# Clear air shroud for a 2U server

**Who needs it**

Data-centre operators fill our two-processor server with hot expansion cards. Unguided, the fans' air slips round the heat sinks. We need a clear plastic air shroud behind the fans, through which technicians can see the board.

**Goals**
- 10,000 a year; works cost €9, tooling €120,000.
- Carry off 1,000 W, half of it from the cards, at 15 K rise and 35 °C inlet. Mean inlet speed up to 3.5 m/s; gaps past the shroud under 10% of the inlet.
- Lifts out by hand once lid and card plugs are off.
- Air guidance for each of three card positions comes off alone, with under 30 N. No tools, no loose parts.
- 300 g at most, to spare the brackets in shipping.
- UL 94 V-0, non-conducting, stable at 85 °C; fan pressure up to 300 Pa.

**Fit (mm; distances behind the fans' rear face, heights above the board)**
- Fans: four, 80 square, side by side. Lid: 81 high.
- Two brackets, tops 37 high: slots 6 along the air by 8.5, 286 apart, centred 11 behind.
- Heat sinks: 78 wide, 25 high, 72 to 172 behind, centred 78 off the middle.
- Memory: 133.35 × 31.25 modules, 9.4 pitch, 20 to 154 behind; eight in the middle, four centred 138 off it each side.
- Cards: from 190 behind, above 40 high. Two have 111 × 40 ends, centred 102 off the middle; low-profile ones lie between. Keep 60 ahead of them free above 45 for plugs.
- Cables 9 high cross the board at 27 to 34, and one outer edge at 127 to 137 and beyond 156.
- Some boards have tall parts between processors and memory, ahead of 40 or beyond 160. Staff must adapt the shroud on site by hand.

**Maker**

A plastics fabricator with thermoforming, machining, laser and die cutting, moulding, welding and bending, and the usual suppliers of resin, sheet, fasteners and adhesives.

The designer's answer:

## How much air, and what it pushes on

At 35 °C, 1,000 W and 15 K need 1,000 / (1.15 × 1,005 × 15) = 0.058 m³/s, or 58 l/s. Half is meant for the cards.

The 300 Pa matters more than the weight. On a divider of about 0.054 m² it gives up to 16 N of lift. On a duct roof 90 mm wide inside, it decides the wall thickness.

The brackets put a divider 37 mm above the board, near half the fans' height. Processors and memory lie below it, cards above. So the shroud has two storeys: lanes underneath and ducts on top.

## Two storeys, four ways to build them

| Layout | Result at the brief's limits |
|---|---|
| One thermoformed sheet | Cannot have thin walls below and closed ducts above; no duct comes off alone |
| Lower walls moulded with the divider | A wall 1.5 mm at its tip with 1° draft a side is 2.8 mm at its root. Six add about 88 g in place of 30 g of film: 333 g, over the limit. They cannot be torn to suit a board |
| Everything folded from 0.5 mm film | A 90 mm roof strip bows about 10 mm at 300 Pa: 5 × 0.0003 × 90⁴ / (384 × 2,350 × 0.0104) |
| Moulded plate and ducts, film lanes | The same roof at 2 mm bows 0.16 mm; the film stays light and can be trimmed by hand |

I take the last: a carrier plate, three hoods on it and three film channels under it.

## Lanes that fit the board

Each channel is a web with two walls folded down. Three channels make five lanes. The processor lanes are 82 mm wide, 2 mm clear of the sinks on each side. The middle memory lane is 73 mm clear inside and each outer one 37 mm.

The walls are 37 mm deep and stand on the board, so they carry the shroud's rear. With 30 Pa between lanes, a tenth of the fans' pressure, a wall's free edge bows 0.3 mm where its fold holds it: 0.00003 × 37⁴ / (8 × 2,350 × 0.0104).

Near the fans the walls step up to let the cables through, and one outer wall has two more cut-outs for the edge cables. The two outer walls begin with a wing turned 10° outward, which catches air almost to the fans' full 320 mm width.

For boards with tall parts, perforated lines let staff tear off wall ends. The ones these boards need lie 42 or 59 mm behind the plate's lip at the front, and 154 mm behind it at the rear. Each fold stops short of these lines, so the torn ends come free.

The plate is 153 mm long at its sides, over the memory. A 244 mm wide tongue runs to 173.5 mm over the heat sinks.

## Ducts that stop short of the plugs

The cards' plug space begins 130 mm behind the fans. The hoods and their latches end at 123 mm, so the air crosses the last 95 mm or so unguided. The side hoods therefore fall from 40 to 24.5 mm, which speeds the air up about 1.7 times and aims it at the card. The centre hood keeps an almost level roof, 36 mm high at its mouth.

Baffles beside the mouths close most of what is left of the upper storey. The centre hood's baffles are notched over the side hoods' tabs, so that each hood leaves without its neighbours.

## A latch for one finger

Screws need tools and can drop onto a live board. Clips at a hood's sides need finger room, and only 21 mm lies between the hoods' walls. So each hood is set down 12 mm behind its place and slid toward the fans. Four tabs run under keepers on the plate, and end walls in the rear keepers stop the slide.

Two fingers behind the hood then drop 1.8 mm barbs into windows. The barbs' square faces point downstream, so the air's push cannot open them.

- **Finger:** 6 × 2 mm, with its barb 22 mm from the hood's wall. After 0.2 mm of play under the keepers it bends 1.6 mm. Strain is 1.5 × 2 × 1.6 / 22² = 1.0%.
- **Force:** 3 × 2,350 × 4 × 1.6 / 22³ = 4.2 N each, about 8 N for both.
- **Bar:** it joins the fingers, so one fingertip lifts both barbs. A dish in the plate gives 2.8 mm of room under its bevelled edge.
- **Heels:** small feet at the fingertips keep the fingers slightly bent, which presses the hood up against its keepers and stops rattle.

## Materials and processes

Polycarbonate is clear, non-conducting and tough enough for the fingers, and V-0 grades keep their shape above 110 °C. Acrylic burns too readily; PETG softens too near 85 °C.

| Piece | Material | Process | What it asks of the shape |
|---|---|---|---|
| Carrier plate | Clear PC V0, 2 mm | Injection moulding | A window under each keeper, so the tool needs no slides; from a gate in the middle of the rear edge, the longest flow is about 236 mm, or 118 wall thicknesses |
| Side hood, 2 | Clear PC V0, 2 mm | Injection moulding | 1.5° draft, 3° at the ends; symmetric, so one tool serves both sides |
| Centre hood | Clear PC V0, 2 mm | Injection moulding | The same, with a step in the core for the baffle notches |
| Three channels | PC V0 film, 0.5 mm | Die-cut, perforated, folded | Rounded corners, inside bend radius of one thickness, relief notches at the folds |
| Tape, 6 | Acrylic, 9 × 80 × 0.1 mm | Bought | An adhesive that does not craze polycarbonate |
| Foam pad, 2 | Silicone foam V-0, 20 × 45 × 25 mm, self-adhesive | Bought | A level roof at the side hoods' rear; the same care with the adhesive |

Thermoformed hoods would have cheaper tools, but tabs, barbs and bar would become extra parts. At 10,000 a year the moulds are worth it. The cost aim also chooses tape over heat staking: tape needs only a nest, and moulded pins do the locating.

## Building it without mix-ups

1. Lay the plate upside down and stick on the six tapes.
2. Press on the centre channel, then the outer two. Each sits on a thin front pin and a thick rear one, with the front pin at its own distance, so a channel fits only its own place and one way round.
3. Turn the plate over and slide on the hoods, in any order.
4. Stick a foam pad on each side hood's roof, level with its rear edge.

In the server, two pegs under the plate's front corners drop into the bracket slots with 0.25 mm of play a side.

## Check against the brief

| Target | Verdict |
|---|---|
| Inlet speed 3.5 m/s | Met: 58 l/s through about 204 cm² is 2.8 m/s |
| 15 K rise, half the air to the cards | To be tested; the split depends on the sinks and cards fitted |
| Bypass under 10% | Not shown: about 13 cm², or 6%, is open round the hoods, but the outer film walls' cable openings add up to 12 cm², so 12% in all. What the cables leave open must be worked out, and the openings cut closer if need be. The flow is to be tested |
| Lifts out by hand | Met: it has no fasteners to the server, and the centre hood is the grip |
| Each card position alone, under 30 N | Release met at about 8 N; sliding on is estimated at 15 N, to be tested |
| No tools or loose parts | Met |
| View of the board | Met through the clear plate, but for a patch of 20 × 45 mm under each foam pad; the film webs over the memory are slightly hazy, and their tapes whitish, so to be tested there |
| 300 g | Met: 275 g; but the pads press with up to 36 N, and the brackets' share of it must be worked out |
| V-0, non-conducting, 85 °C | Met for the silicone foam. The polycarbonate doesn't conduct or soften, but its UL cards must show V-0 down to about 1 mm moulded and 0.5 mm film. Fit at 85 °C is missed: the plate outgrows a steel fan cage by 286 × 62 × 0.000053 = 0.9 mm, and the pegs have 0.5 mm, so both must be 0.5 mm narrower. The fire rating of the tape and the pads' adhesive, and tape, foam and finger preload at 85 °C, to be tested |
| 300 Pa | The hood roofs hold by the sum. The hold-down isn't shown: the foam pads give about 18 N where about 15 N is needed, see below, less what the foam's set, the roofs' creep and the lid's tolerance take. Work these out, and enlarge the pads if they take over 3 N; to be tried |
| Lid at 81 mm | Met: 79 mm; only the foam pads touch the lid |
| Brackets, sinks, memory | Met, but for the pegs at 85 °C; sockets over 7 mm wide would touch the middle walls, so the buyer must confirm their width |
| Plug space | Met: 7 mm to spare |
| Cables 9 mm high | Met: about 10 mm at the tightest passage |
| Adapting on site | Met by the tear lines; tearing force to be tested |
| Cost and tooling | Not costed; to be priced against €9 and €120,000 before release. One tool for both side hoods, no slides, die-cut film and tape serve it |

The shroud's own 2.7 N balances only about 50 Pa. Above that, left to itself, its front would rise 2 mm to the lid and its rear further, since the roofs are lower there, and a gap would open under the walls. So the closed lid holds it down through a foam pad on each side hood, near mid-length, where the lift centres.

- **Need:** 300 × 0.054 − 2.7 = 13.5 N at the lift's centre, or about 15 N at the pads, which sit 4.5 mm ahead of it.
- **Pads:** the lid presses them from 25 to 17.4 mm. The foam is ordered to push back with 12 to 20 kPa at that height, so on stiff roofs the two would give at least 2 × 20 × 45 × 0.012 = 21.6 N. They also press the side hoods down onto the plate, against their heels.
- **Roofs:** the nearly level rear 58 mm of each roof, taken as hinged at the hood's walls, bows about 1.3 mm under its pad: 8.9 × (8 × 90³ − 4 × 90 × 45² + 45³) / (384 × 2,350 × 58 × 0.67). The foam is then pressed by 6.3 mm in place of 7.6, which leaves 21.6 × 6.3 / 7.6 = 18 N.
- **Walls:** with the fans off, each pad presses with 18 N at most. The two outer film walls on the weaker side buckle only at about 2,350 × 0.0104 × π² × 202 / 37² = 36 N.

The hold-down must be tried at 300 Pa and 85 °C, and with the lid's own closing movement, which may drag on the pads.

Weak spots still open:
- Nothing stops the latch bar from being pulled too far; it yields at about 20 N, less than the 30 N allowed, so it needs a stop above it.
- 12 mm stay open over the 25 mm heat sinks, so part of the processors' air misses their fins. A flap under the plate must close this gap.
- At 300 Pa the plate's tongue, free for 81 mm behind the side hoods, still bows up about 1 mm: 0.0003 × 81⁴ / (8 × 2,350 × 0.67). Ribs must stiffen it.
- Each side hood carries half the hold-down, so both must be in place before the fans run at full pressure. If the buyer runs servers with one off, the plate needs a hold-down of its own.

Whether the side hoods' jets spread over the cards' full 40 mm height must be tested.

design.py (build123d, millimetres) builds the pieces and their assembly, and ends with product, the parts list, where each made piece names the folder of its shop programs. Its other words: joins: how the copies of a body hold; order: each copy with the way it comes from, and how far; stands: false if it is held, hung or bolted down; mounted: what a wall, door or bench holds; part_of: the larger machine; yearly: how many are made in a year; spec: the ratings, loads, sizes and flows of such a product; tools: tool points with their payload.

FILE: design.py
"""Air shroud for a 2U server: a carrier plate, three hoods on it and three film channels under it.

Pieces are drawn as they lie in service: X runs with the air from the plate's lip, Y across, Z up from the plate's top face.
A hood slides toward the fans until its tabs seat in the plate's keepers and its fingers' barbs drop into their windows.
A bar joins the two fingers, so that one finger tip lifts both barbs and draws the hood back.
"""
from math import radians, tan

from build123d import *


WALL = 2
DRAFT = 1.5
LEAN = tan(radians(DRAFT))
RIB, RIB_DRAFT = 1.5, 1
SHUT_DRAFT = 3  # where the mould's steel shuts on steel
END_LEAN = tan(radians(SHUT_DRAFT))  # of a hood's mouth and outlet
ROOT_R = 0.5
PLAY, ROOF_PLAY = 0.3, 0.2  # beside a tab, and under a keeper's roof

# Carrier plate
PLATE_L, TONGUE_L = 153, 173.5
PLATE_W, TONGUE_W, PLATE_R = 320, 244, 3
KEEPER_L, LUG_L, KEEPER_R = 11.5, 4.5, 0.8
KEEPER_BACK = 17  # from a hood's outlet to the closed end of its tall keepers
LOCATOR_X, LOCATOR_L, LOCATOR_H = 141, 11, 2.2
GUIDE_W, GUIDE_H = 1.2, 2
PEG_X, PEG_L, PEG_H = 7, 5.5, 7
PEG_Y, PEG_W, PEG_LEAD = 143, 8, 3  # for slots of 6 x 8.5 in the fan cage's brackets, the chassis maker's own size
DISH_D, DISH_DEPTH = 24, 0.8
PIN_D, PIN_H, REAR_PIN_X = (2.5, 3.5), 1.6, 135  # a thin pin in front and a thick one behind

# Hoods: the x of the mouth, the outlet, the low keepers and the start of the sloping feet; the roof as (x, z, corner radius)
SIDE_HALF, CENTRE_HALF, SIDE_HOOD_Y = 47, 34, 102
SIDE_HOOD = dict(half=SIDE_HALF, mouth=4, outlet=92, lug=18.5, ramp=16.5, roof=[(14.5, 40, 14), (33, 29.5, 35), (60, 24.5, 90)])
CENTRE_HOOD = dict(half=CENTRE_HALF, mouth=27.5, outlet=95, lug=42.5, ramp=None, roof=[(39, 36, 60), (51, 34.5, 60), (70, 35.5, 120)])
HOODS = [(SIDE_HOOD, SIDE_HOOD_Y), (CENTRE_HOOD, 0), (SIDE_HOOD, -SIDE_HOOD_Y)]
ROOF_R = 4
RAMP_SLOPE = tan(radians(30))
RAIL_H = 4
RAIL_W, RAIL_AT, RAIL_NOSE, RAIL_SLOPE = 1.2, 2.8, 3, tan(radians(15))
FINGER_L, PAD_L, PAD_H = 27, 7.5, 3
FLANGE_W, TAB_W, FINGER_W, LEAD_IN = 1.5, 4.5, 6, 0.6
LOW_TAB_L = CENTRE_HOOD["mouth"] + WALL - SIDE_HOOD["lug"]  # a side hood's tab plugs the notch in the centre hood's baffle
BARB_AT, BARB_L, BARB_W, BARB_H, LATCH_PLAY = 22, 3, 3, 1.8, 0.4
HEEL_L, HEEL_H = 2, 0.5  # drawn into the plate: the sprung fingers press the rails up against the keepers
BAR_GAP, BAR_BEVEL = 0.5, 3
BAFFLE_GAP = 0.5  # to a side hood's flange and tab, and under a roof's level
SIDE_BAFFLE_Y = PLATE_W / 2 - SIDE_HOOD_Y
CENTRE_BAFFLE_Y = SIDE_HOOD_Y - SIDE_HALF - FLANGE_W - BAFFLE_GAP
NOTCH_Y, NOTCH_H = CENTRE_BAFFLE_Y - TAB_W, WALL + BAFFLE_GAP
SLIDE = LOW_TAB_L + 1  # from where a hood is set down to its seat

# Film channels; depths count down from the web's top face
FILM, FOLD_R, CREASE_R = 0.5, 0.5, 2
FOLD = FOLD_R + FILM
REAR, TOP, DEEP, SHALLOW = 182.5, 0.5, 37, 24
BANK_W, CENTRE_W, CPU_W = 38, 74, 82  # straight lanes for four and eight JEDEC DIMMs of 133.35 x 31.25 at 9.4 pitch, and for heat sinks 78 wide
BANK_Y = CENTRE_W / 2 + CPU_W + BANK_W / 2
WING_X, WEB_REAR = 30, 148
FLARE = 10  # the outer walls' wings turn outward
WEB_SETBACK = 6  # a fold begins so far behind its wall's crease or foremost tear line
RELIEF_W, RELIEF_DEPTH = 3, 2  # at each end of a fold
FILM_PLAY = 0.5
HOLE_D, SLOT_W, SLOT_L = PIN_D[0] + FILM_PLAY, PIN_D[1] + FILM_PLAY, 5.5
TEAR_TOP, SLIT_W, SLIT_PITCH, TIE = 4, 0.5, 7, 1.5  # tear lines are perforated, since this shop's die has no scoring rule
TAPE_L, TAPE_W, TAPE_T = 80, 9, 0.1
TAPE_AT = [(49, 27), (66.5, 125), (52, 142)]  # front end and y of each pair of strips, clear of the plate's windows

# Foam pads on the side hoods' level roofs, through which the closed lid holds the shroud down; drawn as the lid presses them
LID = 81  # above the board
FOAM_X, FOAM_L, FOAM_W, FOAM_FREE = 70, 20, 45, 25
FOAM_Z = SIDE_HOOD["roof"][-1][1]
FOAM_H = LID - DEEP - TAPE_T - WALL - FOAM_Z

# Walls: the free edge from rear to front as (x, depth, corner radius), the tear lines as (x, depth), and whether its front is creased as a wing
CHAMFERED = [(REAR, TOP, 2.5), (REAR, DEEP - 8.5, 5), (REAR - 6, DEEP, 5)]
NEAR_WALL = dict(edge=[(REAR, TOP, 3), (REAR, DEEP, 2.5), (34.5, DEEP, 1.5), (34, 27, 0.5), (25, 27, 0.5), (24.5, 32, 1), (19, 32, 1),
                       (18, SHALLOW, 0.5), (13.5, SHALLOW - 0.5, 1), (13.5, TOP, 1.5)],
                 tears=[], wing=True)
LANE_WALL = dict(edge=[*CHAMFERED, (69, DEEP, 2), (69, SHALLOW, 1), (11, SHALLOW, 1.5), (11, TOP, 1.5)],
                 tears=[(59, SHALLOW), (154, DEEP)], wing=False)
INNER_WALL = dict(edge=[*CHAMFERED, (39, DEEP, 1.5), (39, SHALLOW, 1), (15, SHALLOW, 1.5), (15, TOP, 1.5)],
                  tears=[(42, SHALLOW), (101, DEEP), (154, DEEP), (178, DEEP - 3)], wing=False)
FAR_WALL = dict(edge=[(REAR, TOP, 3), (REAR, SHALLOW, 2.5), (153.5, SHALLOW, 1), (153.5, DEEP, 1.5), (137, DEEP, 1.5), (137, SHALLOW, 1),
                      (125, SHALLOW, 1), (125, DEEP, 1.5), (47, DEEP, 1.5), (47, SHALLOW, 1), (13.5, SHALLOW, 1.5), (13.5, TOP, 1.5)],
                tears=[(125, SHALLOW)], wing=True)

# Channels: the +Y and the -Y wall, the place on the plate, and the front pin, whose own x keys each channel to its place
CENTRE_CHANNEL = dict(width=CENTRE_W, walls=(INNER_WALL, INNER_WALL), y=0, pin_x=65, pin_y=0)
NEAR_CHANNEL = dict(width=BANK_W, walls=(NEAR_WALL, LANE_WALL), y=BANK_Y, pin_x=75, pin_y=-4.5)
FAR_CHANNEL = dict(width=BANK_W, walls=(LANE_WALL, FAR_WALL), y=-BANK_Y, pin_x=85, pin_y=4.5)
SIDES = (1, -1)


def rounded_face(corners):
    """A face through corners (x, y, radius)."""
    with BuildSketch(mode=Mode.PRIVATE) as face:
        with BuildLine():
            Polyline([c[:2] for c in corners], close=True)
        make_face()
        for x, y, radius in corners:
            if radius:
                fillet(face.vertices().sort_by_distance((x, y, 0))[0], radius)
    return face.sketch


def drafted_block(length, width, height, angle):
    """A block from x = 0 that narrows upward, with this length and width at z = 0; a negative height hangs below."""
    with BuildPart(mode=Mode.PRIVATE) as block:
        with BuildSketch():
            Rectangle(length, width, align=(Align.MIN, Align.CENTER))
        extrude(amount=height)
        draft(block.faces().filter_by(Axis.Z, reverse=True), Plane.XY, angle)
    return block.part


def keeper_places():
    """For each keeper: the x of its front end, its length, the height of what it holds, the y of its hood's flange edge, and its side."""
    for hood, y in HOODS:
        for side in SIDES:
            edge = y + side * (hood["half"] + FLANGE_W)
            yield hood["outlet"] - KEEPER_BACK, KEEPER_L, RAIL_H, edge, side
            yield hood["lug"], LUG_L, WALL, edge, side


def keeper_pockets():
    """The room under each keeper's roof, which runs down through the plate as a window. A tall keeper has an end wall as the stop, and a chamfered mouth."""
    width = TAB_W + 2 * PLAY
    with BuildPart(mode=Mode.PRIVATE) as pockets:
        for x, length, held, edge, side in keeper_places():
            front, back, roof, y = x + (WALL if held == RAIL_H else -ROOT_R), x + length + ROOT_R, held + ROOF_PLAY, edge + side * TAB_W / 2
            add(Pos(front, y, roof) * drafted_block(back - front, width, -roof - WALL, SHUT_DRAFT))
            if held == RAIL_H:
                mouth = drafted_block(WALL, width, WALL, SHUT_DRAFT).split(Plane(origin=(0, 0, 0), z_dir=(-RAIL_SLOPE, 0, 1)), Keep.BOTTOM)
                add(Pos(back - WALL, y, roof) * mouth)
    return pockets.part


def peg():
    """A cross of two blades that hangs from z = 0, tapered across the air as a lead-in."""
    with BuildPart(mode=Mode.PRIVATE) as part:
        add(drafted_block(PEG_L, RIB, PEG_H, RIB_DRAFT))
        fillet(part.edges().filter_by(Axis.Y).group_by(Axis.Z)[-1], 1)
        blade = drafted_block(RIB, PEG_W, PEG_H, RIB_DRAFT)
        add(Pos((PEG_L - RIB) / 2) * blade.chamfer(PEG_LEAD, None, blade.edges().filter_by(Axis.X).group_by(Axis.Z)[-1]))
    return Rot(X=180) * part.part


def make_carrier_plate():
    with BuildPart() as plate:
        with BuildSketch():
            half = [(0, PLATE_W / 2), (PLATE_L, PLATE_W / 2), (PLATE_L, TONGUE_W / 2), (TONGUE_L, TONGUE_W / 2)]
            add(rounded_face([(x, -y, PLATE_R) for x, y in half] + [(x, y, PLATE_R) for x, y in reversed(half)]))
        extrude(amount=-WALL)
        # Round lip toward the fans
        with BuildSketch(Plane.XZ):
            SlotOverall(2 * TONGUE_L, WALL, align=(Align.MIN, Align.MAX))
        extrude(amount=PLATE_W, both=True, mode=Mode.INTERSECT)
        # Keepers
        width = TAB_W + WALL - ROOT_R
        for x, length, held, edge, side in keeper_places():
            keeper = drafted_block(length, width, held + ROOF_PLAY + WALL, DRAFT)
            keeper = keeper.fillet(KEEPER_R, keeper.edges().group_by(Axis.Z)[-1])
            add(Pos(x, edge + side * (PLAY + ROOT_R + width / 2)) * keeper)
        # Gussets that close the side hoods' walls under their sloping feet, and sills that close their baffles
        run = SIDE_HOOD["ramp"] - SIDE_HOOD["mouth"]
        slope = Plane(origin=(run, 0, 0), z_dir=(RAMP_SLOPE, 0, 1)).offset(-PLAY)
        with Locations([(SIDE_HOOD["mouth"], y * SIDE_HOOD_Y + side * (SIDE_HALF - WALL / 2)) for y in SIDES for side in SIDES]):
            add(drafted_block(run, RIB, run, RIB_DRAFT).split(slope, Keep.BOTTOM))
        sill = SIDE_BAFFLE_Y - SIDE_HALF
        with Locations([(SIDE_HOOD["mouth"], y * SIDE_HOOD_Y + side * (SIDE_HALF - WALL / 2 + sill / 2)) for y in SIDES for side in SIDES]):
            add(drafted_block(RIB, sill, run, RIB_DRAFT).split(slope, Keep.BOTTOM))
        # Guides inside the hoods' feet keep the tabs under the keepers when a hood is squeezed
        for hood, y in HOODS:
            with Locations([(hood["lug"], y + side * (hood["half"] - WALL - PLAY - ROOT_R - GUIDE_W / 2)) for side in SIDES]):
                add(drafted_block(hood["outlet"] - hood["lug"] - ROOT_R, GUIDE_W, GUIDE_H, RIB_DRAFT))
        # Pegs that seat the shroud in the fan cage's brackets, and only this way round
        with Locations([(PEG_X, side * PEG_Y, -WALL) for side in SIDES]):
            add(peg())
        faces = plate.faces().sort_by(SortBy.AREA)[-2:]
        fillet([edge for face in faces for root in face.inner_wires() for edge in root.edges()], ROOT_R)
        add(keeper_pockets(), mode=Mode.SUBTRACT)
        # Windows for the fingers' barbs
        with BuildSketch():
            with Locations([(hood["outlet"] + BARB_AT + LATCH_PLAY, y + side * (hood["half"] - WALL + FINGER_W / 2)) for hood, y in HOODS for side in SIDES]):
                RectangleRounded(BARB_L + 1, BARB_W + 2, ROOT_R, align=(Align.MAX, Align.CENTER))
        extrude(amount=-WALL, mode=Mode.SUBTRACT)
        # Dishes that lead a finger tip under the hoods' bars
        radius = DISH_D ** 2 / (8 * DISH_DEPTH) + DISH_DEPTH / 2
        with Locations([(hood["outlet"] + FINGER_L - PAD_L, y, radius - DISH_DEPTH) for hood, y in HOODS]):
            Sphere(radius, arc_size2=-75, align=None, mode=Mode.SUBTRACT)
        # Rounded locators beside the outer film walls
        for side in SIDES:
            with BuildSketch(Plane.XZ.offset(side * (BANK_Y + BANK_W / 2 + FILM_PLAY + RIB / 2))):
                with BuildLine():
                    arc = SagittaArc((LOCATOR_X + LOCATOR_L, -WALL), (LOCATOR_X, -WALL), LOCATOR_H)
                    Line(arc @ 1, arc @ 0)
                make_face()
            extrude(amount=RIB / 2, both=True)
        # Pins that locate the channels
        for channel in (CENTRE_CHANNEL, NEAR_CHANNEL, FAR_CHANNEL):
            for x, d in zip((channel["pin_x"], REAR_PIN_X), PIN_D):
                with Locations((x, channel["y"] + channel["pin_y"], -WALL)):
                    Cone(d / 2 - 0.1, d / 2, PIN_H, align=(Align.CENTER, Align.CENTER, Align.MAX))
    return plate.part


def tunnel(hood, inset=0):
    """A hood's outer body, or with inset the room in it, running on past both ends and under the feet."""
    roof, half = hood["roof"], hood["half"] - inset
    front, back, low, high = hood["mouth"] - 10, hood["outlet"] + 10, -10, 50
    with BuildPart(mode=Mode.PRIVATE) as body:
        with BuildSketch(Plane.XZ):
            add(rounded_face([(back, roof[-1][1], 0), *reversed(roof), (front, roof[0][1], 0), (front, low, 0), (back, low, 0)]))
            if inset:
                offset(amount=-inset)
        extrude(amount=half + 5, both=True)
        with BuildSketch(Plane.YZ):
            Polygon((LEAN * low - half, low), (half - LEAN * low, low), (half - LEAN * high, high), (LEAN * high - half, high), align=None)
        extrude(amount=back, both=True, mode=Mode.INTERSECT)
        fillet([e for e in body.edges() if e.bounding_box().min.Z > 0 and e.bounding_box().size.X > 0.01], ROOF_R - inset)
    return body.part


def side_outline(hood):
    """A hood's drafted ends and its foot, from the top of the mouth round to the top of the outlet."""
    mouth, outlet, ramp, top = hood["mouth"], hood["outlet"], hood["ramp"], hood["roof"][0][1]
    toe = [(mouth, 0)]
    if ramp:
        rise = (ramp - mouth) / (1 / RAMP_SLOPE - END_LEAN)
        toe = [(mouth - END_LEAN * rise, rise), (ramp, 0)]
    return [(mouth - END_LEAN * top, top), *toe, (outlet, 0), (outlet - END_LEAN * top, top)]


def envelope(hood):
    """All that lies between a hood's ends and over its feet."""
    outline = side_outline(hood)
    with BuildPart(mode=Mode.PRIVATE) as room:
        with BuildSketch(Plane.XZ):
            Polygon(*outline[1:-1], *[(x - END_LEAN, z + 1) for x, z in (outline[-1], outline[0])], align=None)
        extrude(amount=PLATE_W / 2, both=True)
    return room.part


def fittings(hood):
    """The two tabs, the rail and the latch finger on a hood's +Y flange, and that half of the bar."""
    outlet, flange = hood["outlet"], Plane.XZ.offset(-hood["half"] - FLANGE_W)
    tab, barb, tip = outlet - KEEPER_BACK + WALL, outlet + BARB_AT, outlet + FINGER_L
    finger, pad = Plane.XZ.offset(WALL - FINGER_W / 2 - hood["half"]), tip - PAD_L
    with BuildPart(mode=Mode.PRIVATE) as part:
        with BuildSketch(flange):
            for start, end in ((hood["lug"], hood["lug"] + LOW_TAB_L), (tab, outlet - 1)):
                Polygon((start, 0), (end, 0), (end, WALL), (start + LEAD_IN, WALL), (start, WALL - LEAD_IN), align=None)
        extrude(amount=-TAB_W)
        with BuildSketch(flange.offset(-RAIL_AT)):
            nose = tab + 1.5
            Polygon((nose - 0.3, WALL), (outlet - 2, WALL), (outlet - 2.5, RAIL_H), (nose + (RAIL_H - RAIL_NOSE) / RAIL_SLOPE, RAIL_H), (nose, RAIL_NOSE), align=None)
        extrude(amount=RAIL_W / 2, both=True)
        fillet(part.edges(Select.LAST).group_by(Axis.Z)[0], ROOT_R)
        # Finger with its barb and heel
        with BuildSketch(finger):
            add(rounded_face([(outlet - 3, 0, 0), (tip, 0, 0), (tip, PAD_H, 0.5), (pad, PAD_H, 0), (pad - 2, WALL, 1), (outlet - 3, WALL, 0)]))
        extrude(amount=FINGER_W / 2, both=True)
        with BuildSketch(finger):
            hook = [(barb - BARB_L, 0, 0), (barb - 1, -BARB_H, 0.5), (barb, -BARB_H, 0), (barb, 0, 0.3)]
            heel = [(tip - HEEL_L, 0, 0), (tip - HEEL_L + HEEL_H, -HEEL_H, 0), (tip - HEEL_H, -HEEL_H, 0), (tip, 0, 0)]
            add(rounded_face([*hook, *heel, (barb, WALL / 2, 0)]))
        extrude(amount=BARB_W / 2, both=True)
        # Bar, bevelled under its front edge for a finger tip
        with BuildSketch(Plane.XZ):
            add(rounded_face([(pad, WALL, 0), (pad + BAR_BEVEL, BAR_GAP, 0), (tip, BAR_GAP, 0), (tip, PAD_H, 0.5), (pad, PAD_H, 0)]))
        extrude(amount=-hood["half"])
    return part.part


def mouth_slab(hood, half_outline):
    """A wall behind a hood's mouth, leaning with it, from the +Y half of its outline as (y, z, corner radius)."""
    with BuildPart(mode=Mode.PRIVATE) as slab:
        with BuildSketch(Plane.YZ.offset(hood["mouth"] + WALL)):
            add(rounded_face(half_outline + [(-y, z, radius) for y, z, radius in reversed(half_outline)]))
        extrude(amount=-3 * WALL)
        split(bisect_by=Plane(origin=(hood["mouth"] + WALL, 0, 0), z_dir=(1, 0, END_LEAN)), keep=Keep.BOTTOM)
    return slab.part


def make_hood(hood, baffle_foot):
    """A tunnel with a baffle on each side of its mouth; baffle_foot is that baffle's lower edge, out to its tip."""
    foot, one_side = side_outline(hood)[1:-1], fittings(hood)
    (tip, low, _), top = baffle_foot[-1], hood["roof"][0][1] - BAFFLE_GAP
    with BuildPart() as part:
        add(tunnel(hood))
        add(mouth_slab(hood, [*baffle_foot, (tip - LEAN * (top - low), top, WALL)]))
        fillet([e for e in part.edges(Select.NEW) if e.center().X > hood["mouth"] - WALL and e.bounding_box().size.Z > 1], ROOT_R)
        add(envelope(hood), mode=Mode.INTERSECT)
        # Foot flanges, blended into the walls
        with BuildSketch(Plane.XZ):
            Polygon(*foot, *[(x - END_LEAN * WALL, z + WALL) for x, z in reversed(foot)], align=None)
        extrude(amount=hood["half"] + FLANGE_W, both=True)
        fillet([e for e in part.edges(Select.NEW) if e.bounding_box().size.X > WALL and abs(e.center().Y) < hood["half"]], ROOT_R)
        add(tunnel(hood, WALL), mode=Mode.SUBTRACT)
        add(one_side)
        mirror(one_side, about=Plane.XZ)
        # Fingers blended into the walls' ends
        roots = part.edges().filter_by(Axis.Y).filter_by_position(Axis.Z, WALL - 0.01, WALL + 0.01)
        fillet(roots.filter_by_position(Axis.X, hood["outlet"] - 0.5, hood["outlet"]), 1)
    return part.part


def make_side_hood():
    """Its outer baffle reaches the plate's edge."""
    return make_hood(SIDE_HOOD, [(SIDE_BAFFLE_Y, 0, 0)])


def make_centre_hood():
    """Its baffles end beside the side hoods' flanges and are notched over their tabs, so each hood comes off alone."""
    return make_hood(CENTRE_HOOD, [(NOTCH_Y, 0, 0), (NOTCH_Y + END_LEAN * NOTCH_H, NOTCH_H, 0), (CENTRE_BAFFLE_Y, NOTCH_H, 0)])


def fold_start(wall):
    return (WING_X if wall["wing"] else wall["tears"][0][0]) + WEB_SETBACK


def wall_corners(wall):
    """A wall's whole edge, from the rear end of its fold round to the front end, with a relief notch at each."""
    rear, front = ([(x, FOLD, 0), (x, RELIEF_DEPTH, 0.5), (x + out, RELIEF_DEPTH, 0.5), (x + out, TOP, 0.5)]
                   for x, out in ((WEB_REAR, RELIEF_W), (fold_start(wall), -RELIEF_W)))
    return [*rear, *wall["edge"], *reversed(front)]


def slits(wall):
    """The slits of a wall's tear lines as (x, depth of the upper end, depth of the lower end)."""
    for x, depth in wall["tears"]:
        count = round((depth - TEAR_TOP) / SLIT_PITCH)
        pitch = (depth - TEAR_TOP) / count
        for k in range(count):
            yield x, TEAR_TOP + k * pitch, TEAR_TOP + (k + 1) * pitch - TIE

def film_wall(wall, side):
    """One wall about the plane y = 0 with its fold, for that side of a web."""
    with BuildPart(mode=Mode.PRIVATE) as part:
        with BuildSketch(Plane.XZ):
            add(rounded_face([(x, -depth, radius) for x, depth, radius in wall_corners(wall)]))
            for x, upper, lower in slits(wall):
                with Locations((x, -(upper + lower) / 2)):
                    SlotOverall(lower - upper, SLIT_W, rotation=90, mode=Mode.SUBTRACT)
        extrude(amount=FILM / 2, both=True)
        if wall["wing"]:
            wing = split(bisect_by=Plane.YZ.offset(WING_X), keep=Keep.BOTTOM, mode=Mode.PRIVATE)
            split(bisect_by=Plane.YZ.offset(WING_X), keep=Keep.TOP)
            axis = Axis((WING_X, side * (CREASE_R + FILM / 2), 0), (0, 0, -side))
            revolve(part.faces().sort_by(Axis.X)[0], axis, FLARE)
            add(wing.rotate(axis, FLARE))
        # Fold
        neck = part.faces().filter_by(Axis.Z).sort_by_distance((WEB_REAR - 1, 0, -FOLD))[0]
        revolve(neck, Axis((0, -side * (FOLD_R + FILM / 2), -FOLD), (side, 0, 0)), 90)
    return part.part


def make_channel(width, walls, pin_x, pin_y, **_):
    """Two walls folded down from one web, whose top face is z = 0."""
    flat = width / 2 - FOLD
    near, far = map(fold_start, walls)
    with BuildPart() as channel:
        with BuildSketch():
            Polygon((far, -flat), (WEB_REAR, -flat), (WEB_REAR, flat), (near, flat), align=None)
            with Locations((pin_x, pin_y)):
                Circle(HOLE_D / 2, mode=Mode.SUBTRACT)
            with Locations((REAR_PIN_X, pin_y)):
                SlotOverall(SLOT_L, SLOT_W, mode=Mode.SUBTRACT)
        extrude(amount=-FILM)
        for side, wall in zip(SIDES, walls):
            add(Pos(0, side * (width - FILM) / 2) * film_wall(wall, side))
    return channel.part


def make_near_channel():
    return make_channel(**NEAR_CHANNEL)


def make_centre_channel():
    return make_channel(**CENTRE_CHANNEL)


def make_far_channel():
    return make_channel(**FAR_CHANNEL)


def make_tape():
    """A strip of double-sided tape, two to a web."""
    with BuildPart() as tape:
        Box(TAPE_L, TAPE_W, TAPE_T, align=(Align.MIN, Align.CENTER, Align.MAX))
    return tape.part


def make_foam_pad():
    """A pad at its height under the closed lid."""
    with BuildPart() as pad:
        Box(FOAM_L, FOAM_W, FOAM_H, align=(Align.MIN, Align.CENTER, Align.MIN))
    return pad.part


def on_end(x=0, y=0, z=0):
    return Plane(origin=(0, 0, 0), x_dir=(0, 0, 1), z_dir=(1, 0, 0)).location * Pos(x, y, z)

if __name__ == "__main__":
    side_hood, tape, foam_pad, web = make_side_hood(), make_tape(), make_foam_pad(), -WALL - TAPE_T
    assembly = Compound(children=[
        on_end() * make_carrier_plate(),  # Carrier plate-1
        on_end(y=SIDE_HOOD_Y) * side_hood,  # Side hood-1
        on_end(y=-SIDE_HOOD_Y) * side_hood,  # Side hood-2
        on_end() * make_centre_hood(),  # Centre hood-1
        on_end(z=web) * make_centre_channel(),  # Centre channel-1
        on_end(y=BANK_Y, z=web) * make_near_channel(),  # Near channel-1
        on_end(y=-BANK_Y, z=web) * make_far_channel(),  # Far channel-1
        *[on_end(x, side * y, -WALL) * tape for x, y in TAPE_AT for side in SIDES],  # Tape
        *[on_end(FOAM_X, side * SIDE_HOOD_Y, FOAM_Z) * foam_pad for side in SIDES],  # Foam pad
    ])

HOOD_COPIES = ["Side hood-1", "Side hood-2", "Centre hood-1"]
CHANNEL_COPIES = ["Centre channel-1", "Near channel-1", "Far channel-1"]
TAPES = {f"Tape-{k + 1}": CHANNEL_COPIES[channel] for k, channel in enumerate((0, 0, 1, 2, 1, 2))}
FOAM_PADS = {"Foam pad-1": "Side hood-1", "Foam pad-2": "Side hood-2"}
MOULDED = {"material": "PC V0", "finish": "clear"}
HAZY_FILM = {"material": "PC V0", "finish": "#d6d4d1 clear", "flexible": True}
product = {
    "name": "Server air shroud",
    "yearly": 10000,
    "pieces": {
        "Carrier plate": {"folder": "carrier_plate", **MOULDED},
        "Side hood": {"folder": "side_hood", **MOULDED},
        "Centre hood": {"folder": "centre_hood", **MOULDED},
        "Near channel": {"folder": "near_channel", **HAZY_FILM},
        "Centre channel": {"folder": "centre_channel", **HAZY_FILM},
        "Far channel": {"folder": "far_channel", **HAZY_FILM},
        # The tape is a hazy white tissue with acrylic adhesive on both faces, not solid acrylic
        "Tape": {"bought": f"double-sided acrylic tissue tape {TAPE_W} x {TAPE_T}, {TAPE_L} long", "material": "acrylic", "finish": "#eeedea plastic", "grams": 0.1},
        "Foam pad": {"bought": f"self-adhesive silicone foam pad V-0, {FOAM_L} x {FOAM_W} x {FOAM_FREE}, 12 to 20 kPa when pressed to {FOAM_H:.1f}",
                     "material": "silicone", "finish": "#d9d8d4 plastic", "grams": 5},
    },
    "joins": [*[[tape, other, "glue"] for tape, channel in TAPES.items() for other in ("Carrier plate-1", channel)],
              *[[hood, "Carrier plate-1", "snap"] for hood in HOOD_COPIES],
              *[[pad, hood, "glue"] for pad, hood in FOAM_PADS.items()]],
    "order": [
        {"put": ["Carrier plate-1"]},
        {"put": list(TAPES), "from": [-1, 0, 0], "travel": 20},
        *[{"put": [channel], "from": [-1, 0, 0], "travel": 20} for channel in CHANNEL_COPIES],
        *[{"put": [hood], "path": [[0, 0, SLIDE], [30, 0, 0]]} for hood in HOOD_COPIES],
        {"put": list(FOAM_PADS), "from": [1, 0, 0], "travel": 20},
    ],
    "stands": False,
    # The plate's front corners lie on two brackets at half the fan cage's height, whose slots hold the pegs; the film walls stand on the board, and the lid holds the shroud down through the foam pads
    "mounted": ["Carrier plate-1"],
    "part_of": "2U server",
    # It lifts out once the lid is off; watts is the server's heat that its air carries away, and no face follows a plug or bay standard
    "spec": {"size": [LID, PLATE_W, REAR], "grams": 275,
             "swap": {"pull": [1, 0, 0], "grip": "Centre hood-1", "tools": False},
             "air": {"in": [0, 0, -1], "watts": 1000, "rise": 15, "inlet": 35, "m_s": 2.8}},
}
